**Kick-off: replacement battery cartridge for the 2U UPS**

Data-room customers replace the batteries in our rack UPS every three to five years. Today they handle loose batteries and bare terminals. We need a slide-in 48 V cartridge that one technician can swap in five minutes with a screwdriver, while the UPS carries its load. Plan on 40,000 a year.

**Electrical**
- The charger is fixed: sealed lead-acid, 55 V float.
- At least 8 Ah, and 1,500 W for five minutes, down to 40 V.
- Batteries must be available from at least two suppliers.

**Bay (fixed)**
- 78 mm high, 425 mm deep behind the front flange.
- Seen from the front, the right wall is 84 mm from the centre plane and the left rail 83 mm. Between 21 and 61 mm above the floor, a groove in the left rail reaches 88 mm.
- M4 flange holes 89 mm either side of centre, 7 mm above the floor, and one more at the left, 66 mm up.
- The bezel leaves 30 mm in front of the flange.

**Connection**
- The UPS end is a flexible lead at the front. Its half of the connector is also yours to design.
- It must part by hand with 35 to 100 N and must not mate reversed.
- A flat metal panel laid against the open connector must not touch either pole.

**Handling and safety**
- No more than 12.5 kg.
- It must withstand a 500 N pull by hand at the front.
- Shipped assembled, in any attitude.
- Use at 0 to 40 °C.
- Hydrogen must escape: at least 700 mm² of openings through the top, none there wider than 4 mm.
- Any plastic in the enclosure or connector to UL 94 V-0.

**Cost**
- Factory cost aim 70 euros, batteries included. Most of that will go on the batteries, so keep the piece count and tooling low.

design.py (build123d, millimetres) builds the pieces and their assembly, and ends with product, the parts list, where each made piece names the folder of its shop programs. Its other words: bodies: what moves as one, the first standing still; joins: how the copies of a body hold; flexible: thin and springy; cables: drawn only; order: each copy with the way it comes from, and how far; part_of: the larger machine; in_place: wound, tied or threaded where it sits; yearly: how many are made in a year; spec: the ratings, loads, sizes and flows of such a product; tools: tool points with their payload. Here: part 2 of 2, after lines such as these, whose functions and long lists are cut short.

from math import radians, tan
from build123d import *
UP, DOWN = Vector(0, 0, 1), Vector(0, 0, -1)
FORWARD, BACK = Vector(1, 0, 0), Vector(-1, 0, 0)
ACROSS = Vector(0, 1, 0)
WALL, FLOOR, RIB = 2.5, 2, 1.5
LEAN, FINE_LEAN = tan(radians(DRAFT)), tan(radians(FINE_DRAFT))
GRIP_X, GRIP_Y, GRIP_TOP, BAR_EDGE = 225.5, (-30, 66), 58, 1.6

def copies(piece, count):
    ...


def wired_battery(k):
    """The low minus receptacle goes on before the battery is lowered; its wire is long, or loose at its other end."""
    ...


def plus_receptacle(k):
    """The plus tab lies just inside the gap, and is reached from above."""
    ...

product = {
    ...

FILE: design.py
    "order": [
        {"put": ["Lower shell-1"]},
        {"group": "plug", "steps": [{"put": ["Plug housing-1"]}, {"put": copies("Contact spring", 2), "from": ACROSS + FORWARD * FINE_LEAN, "travel": 45}]},
        {"put": ["@plug"], "from": FORWARD, "travel": 20},
        # The contacts go in while their leads are still dead; each hook dips under its spring's root.
        {"put": copies("Contact", 2), "path": [(FORWARD * FINE_LEAN - ACROSS) * 20, BACK, -ACROSS * 35]},
        {"put": ["Plug plate-1"], "from": FORWARD, "travel": 40},
        {"put": copies("Plug screw", 2), "from": FORWARD, "travel": 70},
        {"put": ["Fuse-1", *copies("Battery tape", 4)], "from": UP, "travel": 60},
        *[step for k in range(4) for step in wired_battery(k)],
        *[plus_receptacle(k) for k in (0, 2, 3, 1)],  # the fuse's lead closes the string last
        {"put": copies("Foam pad", 8), "from": UP, "travel": 70},
        {"put": ["Cable tie-1"], "in_place": "tied"},
        {"put": ["Upper shell-1"], "from": UP, "travel": 140},
        {"put": copies("Side screw", 4) + copies("Front screw", 3), "from": UP, "travel": 180},
        {"put": ["Top label-1"], "from": UP, "travel": 160},
        {"put": ["Front label-1"], "from": FORWARD, "travel": 30},
    ],
    "spec": {
        "mates": [],
        "volts": 48, "watts": 1500, "amps": {"Contact-1": 40, "Contact-2": 40},
        "size": [None, None, 75], "grams": 11000,
        "swap": {"pull": FORWARD, "grip": "Upper shell-1", "tools": True},  # the grip is half on each shell
        "loads": [{"on": "Lower shell-1", "newtons": 600, "way": FORWARD, "at": [GRIP_X - WALL, 35, 44]}],  # in the finger cells
    },
}
